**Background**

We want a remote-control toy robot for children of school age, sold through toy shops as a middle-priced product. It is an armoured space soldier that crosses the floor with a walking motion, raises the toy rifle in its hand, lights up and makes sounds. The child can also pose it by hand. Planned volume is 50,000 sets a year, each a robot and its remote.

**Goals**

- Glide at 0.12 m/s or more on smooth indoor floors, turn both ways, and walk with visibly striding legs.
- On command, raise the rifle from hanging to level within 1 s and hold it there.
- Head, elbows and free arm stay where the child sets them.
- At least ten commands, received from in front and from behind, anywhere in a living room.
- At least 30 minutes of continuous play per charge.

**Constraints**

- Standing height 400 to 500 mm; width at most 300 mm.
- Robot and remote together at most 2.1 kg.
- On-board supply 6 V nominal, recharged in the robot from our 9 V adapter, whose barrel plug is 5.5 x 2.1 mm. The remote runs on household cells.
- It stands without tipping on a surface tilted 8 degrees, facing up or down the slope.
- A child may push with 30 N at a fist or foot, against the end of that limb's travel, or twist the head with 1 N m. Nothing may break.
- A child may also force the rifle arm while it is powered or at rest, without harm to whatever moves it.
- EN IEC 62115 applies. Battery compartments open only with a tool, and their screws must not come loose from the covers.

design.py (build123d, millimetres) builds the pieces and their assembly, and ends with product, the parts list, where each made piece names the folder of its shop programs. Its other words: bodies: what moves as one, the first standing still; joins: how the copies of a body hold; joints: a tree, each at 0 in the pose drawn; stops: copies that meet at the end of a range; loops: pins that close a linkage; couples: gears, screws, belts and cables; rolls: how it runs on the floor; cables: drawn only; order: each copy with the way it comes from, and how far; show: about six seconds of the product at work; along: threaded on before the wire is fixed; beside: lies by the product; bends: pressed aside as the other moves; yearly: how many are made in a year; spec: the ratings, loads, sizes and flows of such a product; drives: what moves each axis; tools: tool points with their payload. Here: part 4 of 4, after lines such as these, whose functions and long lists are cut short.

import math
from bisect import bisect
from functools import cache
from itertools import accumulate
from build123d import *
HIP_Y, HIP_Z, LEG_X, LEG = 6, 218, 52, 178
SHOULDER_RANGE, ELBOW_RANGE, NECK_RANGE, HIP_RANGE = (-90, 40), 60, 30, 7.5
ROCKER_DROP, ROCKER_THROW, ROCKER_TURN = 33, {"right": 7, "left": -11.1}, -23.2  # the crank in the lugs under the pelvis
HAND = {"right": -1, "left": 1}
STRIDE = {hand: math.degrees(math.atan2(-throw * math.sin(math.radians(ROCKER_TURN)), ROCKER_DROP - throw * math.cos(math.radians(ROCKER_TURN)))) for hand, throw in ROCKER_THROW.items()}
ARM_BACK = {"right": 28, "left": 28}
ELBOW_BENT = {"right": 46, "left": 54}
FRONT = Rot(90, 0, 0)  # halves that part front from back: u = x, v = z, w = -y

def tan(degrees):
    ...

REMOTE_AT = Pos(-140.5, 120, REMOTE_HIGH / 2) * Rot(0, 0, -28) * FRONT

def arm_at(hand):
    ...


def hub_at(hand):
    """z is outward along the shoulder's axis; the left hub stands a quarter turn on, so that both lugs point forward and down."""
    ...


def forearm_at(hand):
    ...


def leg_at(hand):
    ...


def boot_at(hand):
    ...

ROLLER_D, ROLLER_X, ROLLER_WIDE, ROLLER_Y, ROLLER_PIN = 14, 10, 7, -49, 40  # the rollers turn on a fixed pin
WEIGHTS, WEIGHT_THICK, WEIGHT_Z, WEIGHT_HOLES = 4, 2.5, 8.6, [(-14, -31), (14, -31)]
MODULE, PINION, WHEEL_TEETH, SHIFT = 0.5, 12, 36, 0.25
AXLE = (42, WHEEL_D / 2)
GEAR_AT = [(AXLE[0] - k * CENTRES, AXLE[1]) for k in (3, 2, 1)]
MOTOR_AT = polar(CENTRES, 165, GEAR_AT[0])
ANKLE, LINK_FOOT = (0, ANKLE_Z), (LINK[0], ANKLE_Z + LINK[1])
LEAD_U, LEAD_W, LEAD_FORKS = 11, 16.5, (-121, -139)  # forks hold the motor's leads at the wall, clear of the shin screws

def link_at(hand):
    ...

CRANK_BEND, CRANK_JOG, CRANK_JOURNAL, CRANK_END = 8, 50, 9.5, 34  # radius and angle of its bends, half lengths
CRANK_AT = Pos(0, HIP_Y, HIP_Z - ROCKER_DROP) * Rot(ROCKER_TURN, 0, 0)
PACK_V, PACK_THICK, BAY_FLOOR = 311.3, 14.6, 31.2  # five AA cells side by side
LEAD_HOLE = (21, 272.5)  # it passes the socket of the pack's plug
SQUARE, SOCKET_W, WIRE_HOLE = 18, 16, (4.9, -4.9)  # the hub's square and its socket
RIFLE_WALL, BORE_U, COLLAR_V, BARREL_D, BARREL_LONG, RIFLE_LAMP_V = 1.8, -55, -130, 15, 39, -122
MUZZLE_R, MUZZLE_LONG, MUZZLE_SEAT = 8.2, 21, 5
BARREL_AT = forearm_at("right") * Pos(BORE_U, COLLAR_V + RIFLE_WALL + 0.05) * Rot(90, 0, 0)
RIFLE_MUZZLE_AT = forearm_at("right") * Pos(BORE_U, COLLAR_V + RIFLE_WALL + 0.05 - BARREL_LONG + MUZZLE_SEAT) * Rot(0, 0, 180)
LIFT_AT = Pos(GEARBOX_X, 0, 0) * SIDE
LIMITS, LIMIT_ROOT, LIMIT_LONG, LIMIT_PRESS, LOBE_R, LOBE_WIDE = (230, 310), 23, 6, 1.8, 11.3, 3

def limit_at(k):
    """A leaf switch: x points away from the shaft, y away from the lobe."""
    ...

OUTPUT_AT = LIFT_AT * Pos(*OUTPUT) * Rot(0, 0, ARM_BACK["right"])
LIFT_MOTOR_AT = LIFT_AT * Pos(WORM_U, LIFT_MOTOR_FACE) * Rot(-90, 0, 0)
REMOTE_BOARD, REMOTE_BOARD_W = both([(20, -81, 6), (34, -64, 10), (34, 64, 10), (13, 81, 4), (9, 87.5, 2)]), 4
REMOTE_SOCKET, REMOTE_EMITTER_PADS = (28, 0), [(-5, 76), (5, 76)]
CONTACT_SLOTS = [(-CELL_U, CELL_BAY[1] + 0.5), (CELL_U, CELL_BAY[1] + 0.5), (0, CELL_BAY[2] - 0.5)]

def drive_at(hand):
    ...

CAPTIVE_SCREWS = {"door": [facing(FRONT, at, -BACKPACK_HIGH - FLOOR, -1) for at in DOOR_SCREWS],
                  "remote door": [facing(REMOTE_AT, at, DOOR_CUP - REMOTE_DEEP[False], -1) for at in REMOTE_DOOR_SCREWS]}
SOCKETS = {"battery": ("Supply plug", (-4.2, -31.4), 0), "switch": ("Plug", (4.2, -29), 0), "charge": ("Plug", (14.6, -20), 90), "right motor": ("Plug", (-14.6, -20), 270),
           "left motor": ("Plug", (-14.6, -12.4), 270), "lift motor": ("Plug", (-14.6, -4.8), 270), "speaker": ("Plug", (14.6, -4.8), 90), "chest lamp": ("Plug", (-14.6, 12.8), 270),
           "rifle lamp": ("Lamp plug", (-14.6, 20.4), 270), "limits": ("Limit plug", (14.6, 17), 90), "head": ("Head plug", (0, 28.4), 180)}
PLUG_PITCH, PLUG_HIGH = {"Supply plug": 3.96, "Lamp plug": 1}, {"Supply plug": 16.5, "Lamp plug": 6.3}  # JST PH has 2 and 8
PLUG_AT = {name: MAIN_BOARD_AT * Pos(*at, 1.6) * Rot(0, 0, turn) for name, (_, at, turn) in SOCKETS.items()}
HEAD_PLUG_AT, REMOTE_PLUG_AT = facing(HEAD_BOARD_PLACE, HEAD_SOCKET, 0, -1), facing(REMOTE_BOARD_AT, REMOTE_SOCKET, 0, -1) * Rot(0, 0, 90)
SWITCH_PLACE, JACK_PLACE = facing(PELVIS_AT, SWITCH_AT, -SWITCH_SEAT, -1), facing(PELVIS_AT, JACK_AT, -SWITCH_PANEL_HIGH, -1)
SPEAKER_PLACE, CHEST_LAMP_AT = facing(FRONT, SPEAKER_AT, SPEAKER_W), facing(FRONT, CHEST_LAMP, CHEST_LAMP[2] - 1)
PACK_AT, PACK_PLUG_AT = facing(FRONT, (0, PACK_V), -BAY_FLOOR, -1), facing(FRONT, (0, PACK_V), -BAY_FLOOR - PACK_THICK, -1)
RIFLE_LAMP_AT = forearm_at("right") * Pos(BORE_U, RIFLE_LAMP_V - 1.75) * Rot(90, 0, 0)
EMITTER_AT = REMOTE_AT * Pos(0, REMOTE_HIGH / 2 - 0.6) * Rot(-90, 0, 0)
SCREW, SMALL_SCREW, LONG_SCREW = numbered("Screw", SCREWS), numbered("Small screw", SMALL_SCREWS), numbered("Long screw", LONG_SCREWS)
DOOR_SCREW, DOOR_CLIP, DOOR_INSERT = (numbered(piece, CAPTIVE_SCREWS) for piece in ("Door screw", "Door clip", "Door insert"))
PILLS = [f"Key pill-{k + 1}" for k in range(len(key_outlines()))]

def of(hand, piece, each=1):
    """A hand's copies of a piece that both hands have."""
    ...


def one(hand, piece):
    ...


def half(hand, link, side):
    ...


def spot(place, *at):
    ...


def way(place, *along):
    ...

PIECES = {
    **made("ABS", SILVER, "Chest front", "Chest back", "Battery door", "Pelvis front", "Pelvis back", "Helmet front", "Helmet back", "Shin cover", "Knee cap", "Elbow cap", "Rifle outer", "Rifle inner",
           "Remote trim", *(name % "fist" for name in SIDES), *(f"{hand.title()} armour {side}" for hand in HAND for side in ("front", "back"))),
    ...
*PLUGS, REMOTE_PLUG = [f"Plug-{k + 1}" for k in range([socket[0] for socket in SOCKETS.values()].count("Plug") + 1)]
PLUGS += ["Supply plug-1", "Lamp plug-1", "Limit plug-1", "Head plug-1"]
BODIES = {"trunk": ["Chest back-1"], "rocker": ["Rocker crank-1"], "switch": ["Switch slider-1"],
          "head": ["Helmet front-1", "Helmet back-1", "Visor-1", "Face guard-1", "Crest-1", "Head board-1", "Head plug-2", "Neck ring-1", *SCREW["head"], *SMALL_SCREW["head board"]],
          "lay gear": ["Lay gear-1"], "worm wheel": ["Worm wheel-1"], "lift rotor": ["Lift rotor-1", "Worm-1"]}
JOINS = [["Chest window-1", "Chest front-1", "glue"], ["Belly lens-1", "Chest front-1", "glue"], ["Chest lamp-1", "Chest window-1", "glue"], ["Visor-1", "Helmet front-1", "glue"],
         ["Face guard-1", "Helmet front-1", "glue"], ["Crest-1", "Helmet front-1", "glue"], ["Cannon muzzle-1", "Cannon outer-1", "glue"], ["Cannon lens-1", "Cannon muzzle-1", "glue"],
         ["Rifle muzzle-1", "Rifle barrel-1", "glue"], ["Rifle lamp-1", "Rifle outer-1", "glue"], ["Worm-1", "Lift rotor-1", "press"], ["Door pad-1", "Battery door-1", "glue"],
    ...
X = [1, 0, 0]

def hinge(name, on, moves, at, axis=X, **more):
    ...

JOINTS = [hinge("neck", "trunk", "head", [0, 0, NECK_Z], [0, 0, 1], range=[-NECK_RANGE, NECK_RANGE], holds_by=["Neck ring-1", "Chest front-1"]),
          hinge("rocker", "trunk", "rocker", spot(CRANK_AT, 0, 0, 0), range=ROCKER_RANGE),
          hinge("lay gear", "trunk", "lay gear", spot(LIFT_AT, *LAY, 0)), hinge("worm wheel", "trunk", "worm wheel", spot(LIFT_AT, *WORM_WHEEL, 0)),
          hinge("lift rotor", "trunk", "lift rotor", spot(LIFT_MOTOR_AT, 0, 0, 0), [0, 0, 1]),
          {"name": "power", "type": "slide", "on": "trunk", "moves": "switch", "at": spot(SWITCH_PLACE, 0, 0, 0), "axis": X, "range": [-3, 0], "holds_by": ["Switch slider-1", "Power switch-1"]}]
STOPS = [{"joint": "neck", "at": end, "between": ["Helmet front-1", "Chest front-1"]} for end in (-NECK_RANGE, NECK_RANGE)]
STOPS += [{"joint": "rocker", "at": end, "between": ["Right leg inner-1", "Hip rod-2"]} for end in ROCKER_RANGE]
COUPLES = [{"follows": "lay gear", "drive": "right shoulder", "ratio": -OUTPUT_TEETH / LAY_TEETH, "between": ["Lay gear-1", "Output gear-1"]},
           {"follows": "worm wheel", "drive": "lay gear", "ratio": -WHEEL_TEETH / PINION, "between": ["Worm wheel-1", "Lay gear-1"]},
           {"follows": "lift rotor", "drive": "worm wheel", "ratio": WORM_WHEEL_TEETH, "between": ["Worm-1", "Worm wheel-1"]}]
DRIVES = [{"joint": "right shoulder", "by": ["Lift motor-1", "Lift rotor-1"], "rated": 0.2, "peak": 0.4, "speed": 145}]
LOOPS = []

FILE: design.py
for hand in HAND:
    leg, drive, stride = leg_at(hand), drive_at(hand), STRIDE[hand]
    gears, wheels, (hip_rod, link_rod) = of(hand, "Step gear", 3), of(hand, "Wheel", 2), of(hand, "Hip rod", 2)
    BODIES |= {
        f"{hand} upper arm": [one(hand, "Shoulder hub"), one(hand, "Shoulder cap"), *(half(hand, "upper arm", s) for s in ("outer", "inner")), *(half(hand, "armour", s) for s in ("front", "back")),
                              *SCREW[f"{hand} upper arm"], *SCREW[f"{hand} shoulder"], *SCREW[f"{hand} armour"]],
        f"{hand} forearm": [one(hand, "Elbow cap"), *of(hand, "Elbow ring", 2), *(half(hand, link, s) for link in ("forearm", "fist") for s in ("outer", "inner")), *SCREW[f"{hand} forearm"], *SCREW[f"{hand} fist"]],
        f"{hand} leg": [half(hand, "leg", "outer"), half(hand, "leg", "inner"), hip_rod, *(one(hand, p) for p in ("Shin cover", "Knee cap", "Ankle pin")), *SCREW[f"{hand} leg"], *SCREW[f"{hand} shin"]],
        f"{hand} link": [one(hand, "Leg link"), link_rod],
        f"{hand} boot": [*(one(hand, p) for p in ("Boot left half", "Boot right half", "Sole", "Drive case", "Drive lid", "Drive motor", "Link pin", "Roller pin")), *of(hand, "Toe weight", WEIGHTS), *of(hand, "Gear pin", 3), *of(hand, "Axle bush", 2),
                         *SCREW[f"{hand} drive"], *SCREW[f"{hand} ears"], *SCREW[f"{hand} boot"], *LONG_SCREW[hand]],
        f"{hand} wheels": [one(hand, "Drive axle"), one(hand, "Axle gear"), *wheels, *of(hand, "Tyre", 2)],
        **{f"{hand} roller {k + 1}": [roller] for k, roller in enumerate(of(hand, "Roller", 2))},
        f"{hand} rotor": [one(hand, "Drive rotor"), one(hand, "Motor pinion")],
        **{f"{hand} gear {k + 1}": [gear] for k, gear in enumerate(gears)}}
    JOINS += [[one(hand, "Shoulder cap"), half(hand, "upper arm", "outer"), "glue"], [one(hand, "Elbow cap"), half(hand, "forearm", "outer"), "glue"],
              [one(hand, "Knee cap"), half(hand, "leg", "outer"), "glue"], [hip_rod, half(hand, "leg", "outer"), "press"], [link_rod, one(hand, "Leg link"), "press"],
              [one(hand, "Motor pinion"), one(hand, "Drive rotor"), "press"], *([name, one(hand, "Drive axle"), "press"] for name in (one(hand, "Axle gear"), *wheels)),
              *([t, w, "press"] for t, w in zip(of(hand, "Tyre", 2), wheels))]
    shoulder, elbow, hip = [end - ARM_BACK[hand] for end in SHOULDER_RANGE], [ELBOW_BENT[hand] - ELBOW_RANGE, ELBOW_BENT[hand]], [round(end - stride, 2) for end in (-HIP_RANGE, HIP_RANGE)]
    JOINTS += [hinge(f"{hand} shoulder", "trunk", f"{hand} upper arm", spot(hub_at(hand), 0, 0, 60), range=shoulder, **({"holds_by": ["Shoulder ring-1", "Chest front-1"]} if hand == "left" else {})),
               hinge(f"{hand} elbow", f"{hand} upper arm", f"{hand} forearm", spot(forearm_at(hand), 0, 0, 0), range=elbow, holds_by=[of(hand, "Elbow ring", 2)[hand == "left"], half(hand, "upper arm", "outer")]),
               hinge(f"{hand} hip", "trunk", f"{hand} leg", spot(leg, 0, 0, 0), range=hip),
               # links and ankles have no stops of their own: the loops tie them to the hips' range
               hinge(f"{hand} link", "trunk", f"{hand} link", spot(link_at(hand), 0, 0, 0)),
               hinge(f"{hand} ankle", f"{hand} leg", f"{hand} boot", spot(drive, *ANKLE, 0)),
               hinge(f"{hand} wheels", f"{hand} boot", f"{hand} wheels", spot(drive, *AXLE, 0)),
               *(hinge(f"{hand} roller {k}", f"{hand} boot", f"{hand} roller {k}", spot(drive, ROLLER_Y, ROLLER_D / 2, w * (ROLLER_X + ROLLER_WIDE / 2))) for k, w in ((1, -1), (2, 1))),
               *(hinge(f"{hand} {name}", f"{hand} boot", f"{hand} {name}", spot(drive, *at, 0)) for name, at in zip(("rotor", "gear 1", "gear 2", "gear 3"), (MOTOR_AT, *GEAR_AT)))]
    STOPS += [{"joint": f"{hand} shoulder", "at": end, "between": [one(hand, "Shoulder hub"), "Chest back-1"]} for end in shoulder]
    STOPS += [{"joint": f"{hand} elbow", "at": end, "between": [half(hand, "forearm", "outer"), half(hand, "upper arm", "outer")]} for end in elbow]
    STOPS += [{"joint": f"{hand} hip", "at": end, "between": [half(hand, "leg", "inner"), link_rod]} for end in hip]
    LOOPS += [{"between": [f"{hand} link", f"{hand} boot"], "at": spot(drive, *LINK_FOOT, 0), "axis": X},
              {"between": [f"{hand} leg", "rocker"], "type": "slot", "at": spot(CRANK_AT, HAND[hand] * (CRANK_END - 5.5), 0, ROCKER_THROW[hand]), "axis": X, "along": way(leg, 0, 1, 0)}]
    train = [(f"{hand} wheels", one(hand, "Axle gear")), *((f"{hand} gear {k + 1}", gears[k]) for k in (2, 1, 0)), (f"{hand} rotor", one(hand, "Motor pinion"))]
    COUPLES += [{"follows": b, "drive": a, "ratio": -WHEEL_TEETH / PINION, "between": [q, p]} for (a, p), (b, q) in zip(train, train[1:])]
    DRIVES.append({"joint": f"{hand} wheels", "by": [one(hand, "Drive motor"), one(hand, "Drive rotor")], "rated": 0.045, "peak": 0.18, "speed": 590})
# The output gear moves with the arm only until the clutch slips
BODIES["right upper arm"] += ["Shoulder shaft-1", "Output gear-1", "Clutch plate-1", "Clutch spring-1", "Limit cam-1", "Clip-1", "Clip-2"]
BODIES["right forearm"] += ["Rifle outer-1", "Rifle inner-1", "Rifle barrel-1", "Rifle muzzle-1", "Rifle lamp-1", *SCREW["rifle"]]
BODIES["left upper arm"] += ["Shoulder ring-1"]


# ---------------------------------------------------------------- order of assembly
# Silicone grease, which ABS and nitrile bear, goes on the teeth, pins and journals of the three gearboxes, on worm and clutch, and on the rings of neck and left shoulder; the elbows' rings stay dry
LEFT, RIGHT, AHEAD, BEHIND, ABOVE, BELOW = [1, 0, 0], [-1, 0, 0], [0, -1, 0], [0, 1, 0], [0, 0, 1], [0, 0, -1]


def put(copies, side=None, travel=40):
    copies = [copies] if isinstance(copies, str) else copies
    return {"put": copies, "from": side, "travel": travel} if side else {"put": copies}


def group(name, first, *steps):
    return {"group": name, "steps": [put(first), *steps]}


def leg_steps(hand):
    name, out, inward = lambda part: f"{hand} {part}", [HAND[hand], 0, 0], [-HAND[hand], 0, 0]
    hip_rod, link_rod = of(hand, "Hip rod", 2)
    return [group(name("link"), of(hand, "Leg link"), put(link_rod, inward, 25)), group(name("thigh"), half(hand, "leg", "outer"), put(hip_rod, inward, 25)),
            group(name("motor"), [one(hand, "Drive motor"), one(hand, "Drive rotor")], put(of(hand, "Motor pinion"), LEFT, 12)),
            group(name("axle"), one(hand, "Drive axle"), put(of(hand, "Axle gear"), LEFT)),
            *(group(name(f"wheel {k}"), w, put(t, (RIGHT, LEFT)[k], 12)) for k, (w, t) in enumerate(zip(of(hand, "Wheel", 2), of(hand, "Tyre", 2)))),
            group(name("drive"), one(hand, "Drive case"), put("@" + name("motor"), LEFT, 50), put(of(hand, "Gear pin", 3) + of(hand, "Link pin"), LEFT),
                  *(put(gear, LEFT, 25) for gear in of(hand, "Step gear", 3)), put("@" + name("axle"), LEFT, 60), put("@" + name("link"), LEFT, 25), put(of(hand, "Drive lid"), LEFT),
                  put(SCREW[name("drive")], RIGHT), *(put(bush, side, 25) for bush, side in zip(of(hand, "Axle bush", 2), (RIGHT, LEFT))), put("@" + name("wheel 0"), RIGHT, 20), put("@" + name("wheel 1"), LEFT, 20)),
            group(name("rollers"), one(hand, "Roller pin"), *(put(r, side, 15) for r, side in zip(of(hand, "Roller", 2), (RIGHT, LEFT)))),
            group(name("leg"), one(hand, "Sole"), put("@" + name("rollers"), ABOVE), *(put(w, ABOVE) for w in of(hand, "Toe weight", WEIGHTS)), put(LONG_SCREW[hand], ABOVE),
                  put("@" + name("drive"), ABOVE), put(SCREW[name("ears")], ABOVE, 45), put(of(hand, "Ankle pin"), LEFT, 60), put("@" + name("thigh"), out, 70), put(half(hand, "leg", "inner"), inward, 70),
                  put(SCREW[name("leg")], inward), *({"put": of(hand, f"Boot {side} half"), "path": [[0, 0, 8.5], [60 * x, 0, 0]]} for side, x in HAND.items()),
                  put(SCREW[name("boot")], BELOW), put(of(hand, "Knee cap"), out, 20), put(of(hand, "Shin cover"), way(leg_at(hand), -1, 0, 0), 110), put(SCREW[name("shin")], way(leg_at(hand), 1, 0, 0), 75))]


def arm_steps(hand):
    name, out, inward, ahead = lambda part: f"{hand} {part}", [HAND[hand], 0, 0], [-HAND[hand], 0, 0], way(arm_at(hand), -1, 0, 0)
    rings, behind = of(hand, "Elbow ring", 2)[::HAND[hand]], [-c for c in ahead]
    return [group(name("upper arm"), one(hand, "Shoulder hub"), *[put("Shoulder ring-1", out, 45)] * (hand == "left"), put(half(hand, "upper arm", "inner"), out, 45), put(half(hand, "upper arm", "outer"), out),
                  put(SCREW[name("upper arm")], inward), put(SCREW[name("shoulder")], out), put(of(hand, "Shoulder cap"), out, 15)),
            group(name("fist"), half(hand, "fist", "outer"), *[put("@rifle", inward)] * (hand == "right"), put(half(hand, "fist", "inner"), inward), put(SCREW[name("fist")], inward)),
            group(name("arm"), half(hand, "forearm", "outer"), put(rings[1], inward), put("@" + name("fist"), inward, 50), put("@" + name("upper arm"), inward, 60), put(rings[0], inward, 20),
                  put(half(hand, "forearm", "inner"), inward, 50), put(SCREW[name("forearm")], inward), put(of(hand, "Elbow cap"), out, 15),
                  put(half(hand, "armour", "front"), ahead, 60), put(half(hand, "armour", "back"), behind, 60), put(SCREW[name("armour")], behind, 60))]


def captive_steps(door):
    place = CAPTIVE_SCREWS[door][0]
    return [put(DOOR_SCREW[door], way(place, 0, 0, 1), 15), put(DOOR_CLIP[door], way(place, -1, 0, 0), 8)]


FACE, REAR, MUZZLE_WAY, CLIP_WAY = way(REMOTE_AT, 0, 0, 1), way(REMOTE_AT, 0, 0, -1), way(BARREL_AT, 0, 0, 1), way(OUTPUT_AT, -1, 0, 0)
ORDER = [
    *leg_steps("right"), *leg_steps("left"),
    group("pelvis back", "Pelvis back-1", put(["Power switch-1", "Switch slider-1"], AHEAD, 70), put(SMALL_SCREW["switch"], AHEAD, 70), put("Charge socket-1", BEHIND, 20), put("Socket nut-1", AHEAD, 70)),
    group("lower body", "@right leg", put("Rocker crank-1", LEFT, 20), put("@left leg", LEFT, 40), put("@pelvis back", BEHIND, 120), put("Pelvis front-1", AHEAD, 120), put(SCREW["pelvis"], BEHIND, 90)),
    group("rifle", "Rifle outer-1", put(["Rifle barrel-1", "Rifle lamp-1"], LEFT, 25), put("Rifle inner-1", LEFT), put(SCREW["rifle"], LEFT), put("Rifle muzzle-1", MUZZLE_WAY, 20)),
    *arm_steps("right"), *arm_steps("left"),
    group("lift motor", ["Lift motor-1", "Lift rotor-1"], put("Worm-1", ABOVE, 20)),
    group("clutch", "Shoulder shaft-1", put("Clip-1", CLIP_WAY, 10), put("Limit cam-1", LEFT, 50), put("Clutch spring-1", LEFT, 45), put("Output gear-1", LEFT, 25), put("Clutch plate-1", LEFT, 25), put("Clip-2", CLIP_WAY, 10)),
    group("lift", "Lift case-1", *(put([f"Limit switch-{k}", f"Limit leaf-{k}", f"Lift pin-{k}"], LEFT) for k in (1, 2)), put("Worm wheel-1", LEFT, 25), put("Lay gear-1", LEFT, 25),
          put("@lift motor", LEFT), put("@clutch", LEFT, 100), put("Lift lid-1", LEFT), put(SCREW["lift"], LEFT), put("@right arm", RIGHT, 60)),
    group("head board", "Head board-1", put("Head plug-2", BEHIND, 15)),
    group("head", "Helmet front-1", put(["Visor-1", "Face guard-1"], AHEAD), put("@head board", BEHIND), put(SMALL_SCREW["head board"], BEHIND), put("Helmet back-1", BEHIND, 50), put(SCREW["head"], BEHIND, 60),
          put("Crest-1", ABOVE), {"put": ["Neck ring-1"], "in_place": "opened"}),  # the ring is stretched over the neck's flange
    group("chest window", "Chest window-1", put("Chest lamp-1", BEHIND, 20)),
    group("speaker clamp", "Speaker clamp-1", put("Speaker pad-1", AHEAD, 10)),
    group("door", "Battery door-1", put("Door pad-1", AHEAD, 20), *captive_steps("door")),
    group("remote door", "Remote door-1", *captive_steps("remote door")),
    group("keypad", PILLS, {"put": ["Keypad-1"], "in_place": "poured"}),
    group("chest front", "Chest front-1", put("@chest window", AHEAD), put(["Belly lens-1", "Speaker-1"], BEHIND, 80), put("@speaker clamp", BEHIND, 60), put(SCREW["speaker"], BEHIND, 60)),
    group("cannon", "Cannon outer-1", put("Cannon inner-1", RIGHT), put(SCREW["cannon"], RIGHT), put("Cannon muzzle-1", AHEAD, 20), put("Cannon lens-1", AHEAD, 20)),
    group("main board", "Main board-1", put(PLUGS, AHEAD, 20)),
    group("remote board", "Remote board-1", put("Indicator-1", FACE, 15), put(REMOTE_PLUG, REAR, 15)),
    group("remote back", "Remote back-1", put([f"{pole} contact-1" for pole in ("Minus", "Plus", "Bridge")] + DOOR_INSERT["remote door"], REAR, 30)),
    group("remote", "Remote front-1", put(["Remote trim-1", "Remote trim-2"], FACE, 25), put("@keypad", REAR, 25), put("@remote board", REAR, 25), put(SMALL_SCREW["remote board"], REAR, 25),
          put(["Remote post-1", "Remote coil-1", "Emitter-1"], REAR, 25), put("@remote back", REAR), put(SCREW["remote"], REAR), put(["Cell-1", "Cell-2"], REAR, 30), put("@remote door", REAR, 20)),
    put("Chest back-1"), put(DOOR_INSERT["door"], BEHIND, 20), put("@main board", AHEAD, 60), put(SMALL_SCREW["main board"], AHEAD, 60), put("@lower body", AHEAD, 120), put("@lift", AHEAD, 170), put(SCREW["lift ears"], AHEAD, 60),
    put("@left arm", AHEAD, 170), put("@head", AHEAD, 90), put("@chest front", AHEAD, 130), put(SCREW["chest"], BEHIND, 90), put("@cannon", ABOVE, 60), put(SCREW["cannon foot"], BEHIND, 40),
    put("Battery pack-1", BEHIND, 30), put("Pack plug-1", BEHIND, 20), put("@door", BEHIND, 20), put("@remote", RIGHT, 100)]


# ---------------------------------------------------------------- wiring
def on(body, place, *points):
    """Corners of a wire's way on a body; with no body, the wire hangs free there."""
    return [(body, (place * Pos(*p)).position) for p in points]


def wire(d, colour, corners):
    ways = [b - a for (_, a), (_, b) in zip(corners, corners[1:])]
    through = [(*corners[0], ways[0])]
    for (body, at), a, b in zip(corners[1:], ways, ways[1:]):
        lead = min(max(4.5 * d * tan(a.get_angle(b) / 2), 2), 0.49 * a.length, 0.49 * b.length)
        through += [(body, at - a.normalized() * lead, a), (body, at + b.normalized() * lead, b)] if body else []
    return {"d": d, "finish": f"{colour} plastic", "through": [[body, [round(c, 2) for c in at], [round(c, 4) for c in along.normalized()]] for body, at, along in [*through, (*corners[-1], ways[-1])]]}


def harness(socket, d, rise, shared, ends):
    """The cores from a plug: rise straight out of it, side by side along the shared way, and each to its own end."""
    steps = [k - (len(ends) - 1) / 2 for k in range(len(ends))]
    pitch, high = PLUG_PITCH.get(SOCKETS[socket][0], 2), PLUG_HIGH.get(SOCKETS[socket][0], 8)
    return [wire(d, colour, on("trunk", PLUG_AT[socket], (-pitch * k, 0.55, high), (-pitch * k, 0.55, high + rise)) + [(body, at + Vector(1, 1, 1) * 0.75 * d * k) for body, at in shared] + end)
            for k, end, colour in zip(steps, ends, ("red", "black", "yellow", "blue", "white"))]


def trunk(*points):
    return on("trunk", Pos(), *points)


def lamp_ends(body, place, run):
    return [on(body, place, (u, 0, -4 - run), (u, 0, -4)) for u in (-1.27, 1.27)]


def boot_harness(hand):
    side, tags = HAND[hand], [MOTOR_AT[1] + dv for dv in (7, -7)]
    shared = trunk((18.5, -1 - side * 2, 283), (18.5, -1 - side * 2, 250), (18.5 if side > 0 else 8, 1, 236.5), (side * 40, 13, 236.5)) + on(None, Pos(), (side * LEG_X, 15, 241))
    shared += on(f"{hand} leg", leg_at(hand), (10, 9, 0), (10, -10, 0), (10, -80, 0), (LEAD_U, -110, -LEAD_W), (LEAD_U, -170, -LEAD_W)) + on(None, boot_at(hand), (-LEAD_W, 19, 34))
    return harness(f"{hand} motor", 1.2, 11, shared, [on(f"{hand} boot", boot_at(hand), (-20, 11, 25), (-33.7, 9, z), (-33.7, MOTOR_AT[0] + 1, z)) for z in tags])


# The rifle lamp's lead lies in a bow behind the forearm's screw, which it draws on when the elbow is straightened.
RIFLE_WAY = [*trunk((12.9, -29, 337), (-36, -29, 337), (-36, -6, 327)), *on(None, Pos(), (-44, 4, 322)),
             *on("right upper arm", arm_at("right"), (*WIRE_HOLE, 40), (*WIRE_HOLE, 8), (2, -17, 3), (-3, -30, 0), (-10, -52, 0), (-10, -61, 0)), *on(None, arm_at("right"), (-10, -70, 0)),
             *on("right forearm", forearm_at("right"), (3, -23, 0), (15, -28, 0), (15, -43, 0), (-3, -48, 0), (-3, -60, 0), (-11, -69, 0), (-11, -83, 0), (-42, -83, 0), (BORE_U, -94, 0))]
# The leads between two shells lie in a loop, 100 mm longer than the way, so that they are plugged while the shells lie open side by side.
SPEAKER_LOOP, CHEST_LAMP_LOOP = trunk((42, -8, 281), (42, -18, 281), (41, -14, 335), (41, -24, 335)), trunk((0, -36, 280), (-22, -36, 280))
CELL_LOOP = [(23, -40, 1), (23, -40, -11), (23, 32, -11), (31, 32, -11)]
LIMIT_ENDS = [on("trunk", LIFT_AT, *([(-12, 323.5, -2 - w), (18.5, 323.5, -2 - w)] if k else []), *[(at.X, at.Y, h) for h in (-2 - w - 3 * k, at.Z)])
              for k in (0, 1) for w, r in enumerate((2, 4)) for at in [(limit_at(k) * Pos(LIMIT_ROOT + r, 0, 0)).position + Vector(0, 0, 3.5)]]
# Rails. BAT: the pack, 6 V, 700 mAh, 1.2 A running and 3.4 A at most, through two 10 A plugs, 22 AWG, a 1.5 A resettable fuse and a 4 A MOSFET; it feeds the bridges. +3V3: a regulator on the main board, 80 mA.
# The slide switch carries only the MOSFET's gate current, and so cuts all drives; the remote's stop key halts them.
# Charge: a 9 V adapter at the socket, through a current limiter and a diode: 54 mA, a thirteenth of the capacity, which the cells bear for good; no more flows from 19 V or into a short.
# The adapter's voltage turns the MOSFET off, so nothing runs on charge. Remote: two AA cells, 3 V, 100 mA in pulses, behind a MOSFET that guards the poles.
# Boot motors, 0.25 A running, 0.8 A stalled: the two 1.2 A bridges (3.2 A peak) of driver U2, by 26 AWG pairs down the legs.
# Each motor has a resettable fuse of its own, which opens on a stall: the boots' hold 0.3 A and trip at 0.6, the lift's holds 0.35 A and trips at 0.7.
# Lift motor, 0.45 A running, 0.85 A when the clutch slips, 1.5 A at the start: bridge B of driver U3, 26 AWG. Speaker, 0.5 W: bridge A of U3, 30 AWG.
# Limit switches: two inputs of the controller, four cores of 30 AWG. Chest and rifle lamps: two outputs, 30 AWG pairs.
# Head board (two infrared receivers, red and blue visor lamps): five cores of 30 AWG through the neck.
CABLES = [
    *harness("battery", 1.5, 12, [], [on("trunk", FRONT, *((LEAD_HOLE[0] + u + 1, LEAD_HOLE[1] - 1, w) for w in (8.1, -BAY_FLOOR - PACK_THICK - 1.9))) + on("trunk", PACK_PLUG_AT, (u, -30, 1.9), (u, -12.5, 1.9)) for u in (-1.25, 1.25)]),
    *(wire(1.5, colour, on("trunk", PACK_PLUG_AT, (u, 12.5, 1.9), (u, 35, 1.9), (u, 35, -3.3))) for colour, u in (("red", -1.25), ("black", 1.25))),
    *harness("switch", 0.8, 9, trunk((29, 5, 273), (18, 12, 268), (16, 12, 251)), [on("trunk", SWITCH_PLACE, (u, 0, -24), (u, 0, -8.5)) for u in (0, 3)]),
    *harness("charge", 1.2, 9, trunk((38, 4, 282), (25, 12, 273), (19, 16.5, 267), (19, 16.5, 256)), [on("trunk", JACK_PLACE, (u, 0, -30), (u, 0, -13)) for u in (0, 2.4)]),
    *boot_harness("right"), *boot_harness("left"),
    *harness("lift motor", 1.2, 20, [], [on("trunk", LIFT_MOTOR_AT, (u, -20, 0), (u, -20, -30.2), (u, -1, -30.2)) for u in (-6, 6)]),
    *harness("speaker", 0.8, 10, SPEAKER_LOOP, [on("trunk", SPEAKER_PLACE, (11.5, v, -16), (11.5, v, -4)) for v in (-3, 3)]),
    *harness("chest lamp", 0.8, 44, CHEST_LAMP_LOOP, lamp_ends("trunk", CHEST_LAMP_AT, 12)),
    *harness("rifle lamp", 0.8, 20, RIFLE_WAY, lamp_ends("right forearm", RIFLE_LAMP_AT, 12)),
    *harness("limits", 0.8, 20, trunk((16, -29, 320), (-11, -29, 320), (-11, -20, 320)), LIMIT_ENDS),
    *harness("head", 0.8, 8, trunk((25, 3, 352), (12, 2, 356)) + on(None, Pos(), (2, 8, 361)) + on("head", Pos(), (8, 5, 374), (8, 5, 386)), [on("head", HEAD_PLUG_AT, (u, 0.55, 16), (u, 0.55, 8)) for u in (4, 2, 0, -2, -4)]),
    *(wire(0.8, colour, on("trunk", REMOTE_AT, (u, v + 0.5, 1), (u, CELL_LOOP[0][1] - 0.6 * k, 1), *((a + 0.6 * k, b - 0.6 * k, w) for a, b, w in CELL_LOOP)) + on("trunk", REMOTE_PLUG_AT, (k, 0.55, 15), (k, 0.55, 8)))
      for colour, k, (u, v) in zip(("black", "red"), (-1, 1), CONTACT_SLOTS)),
    *(wire(0.8, colour, end[1:] + on("trunk", REMOTE_AT, (*at, REMOTE_BOARD_W - 2))) for colour, end, at in zip(("black", "red"), lamp_ends("trunk", EMITTER_AT, 0), REMOTE_EMITTER_PADS))]

product = {
    "name": "Remote-control toy robot",
    "yearly": 50000,
    "pieces": PIECES, "bodies": BODIES, "joins": JOINS, "joints": JOINTS, "stops": STOPS, "loops": LOOPS, "couples": COUPLES, "drives": DRIVES,
    "tools": [{"on": "Rifle muzzle-1", "at": spot(RIFLE_MUZZLE_AT, 0, MUZZLE_LONG, 0), "payload_kg": 0}],  # the rifle is the only load
    "bends": [["Limit leaf-1", "Limit cam-1"], ["Limit leaf-2", "Limit cam-1"]],
    "rolls": {"along": [0, -1, 0], "wheels": [wheel for hand in HAND for wheel in ([f"{hand} wheels", of(hand, "Tyre", 2)[0]], *([f"{hand} roller {k + 1}", roller] for k, roller in enumerate(of(hand, "Roller", 2))))]},
    "beside": ["Remote front-1", "Remote back-1"],
    "cables": CABLES,
    "order": ORDER,
    "show": [{"move": {"right hip": -12, "roll": 37}, "seconds": 0.9}, {"move": {"right hip": 0, "roll": 74}, "seconds": 0.9}, {"move": {"right hip": -6, "roll": 93}, "seconds": 0.5},
             {"move": {"right shoulder": -72}, "seconds": 1.2}, {"light": True, "seconds": 0.8},
             {"move": {"left shoulder": -45, "left elbow": 30, "right elbow": -12, "neck": 20}, "seconds": 1},
             {"move": {"right shoulder": 0, "left shoulder": 0, "left elbow": 0, "right elbow": 0, "neck": 0, "right hip": 0, "roll": 0}, "seconds": 1.4}],
    "spec": {"grams": 1839, "volts": 6, "size": [None, None, 450],
             "loads": [*({"joint": joint, "newtons": 30} for joint in ("left shoulder", "right elbow", "right hip")), {"joint": "neck", "newton_metres": 1}]}}  # a child's hand against the stops
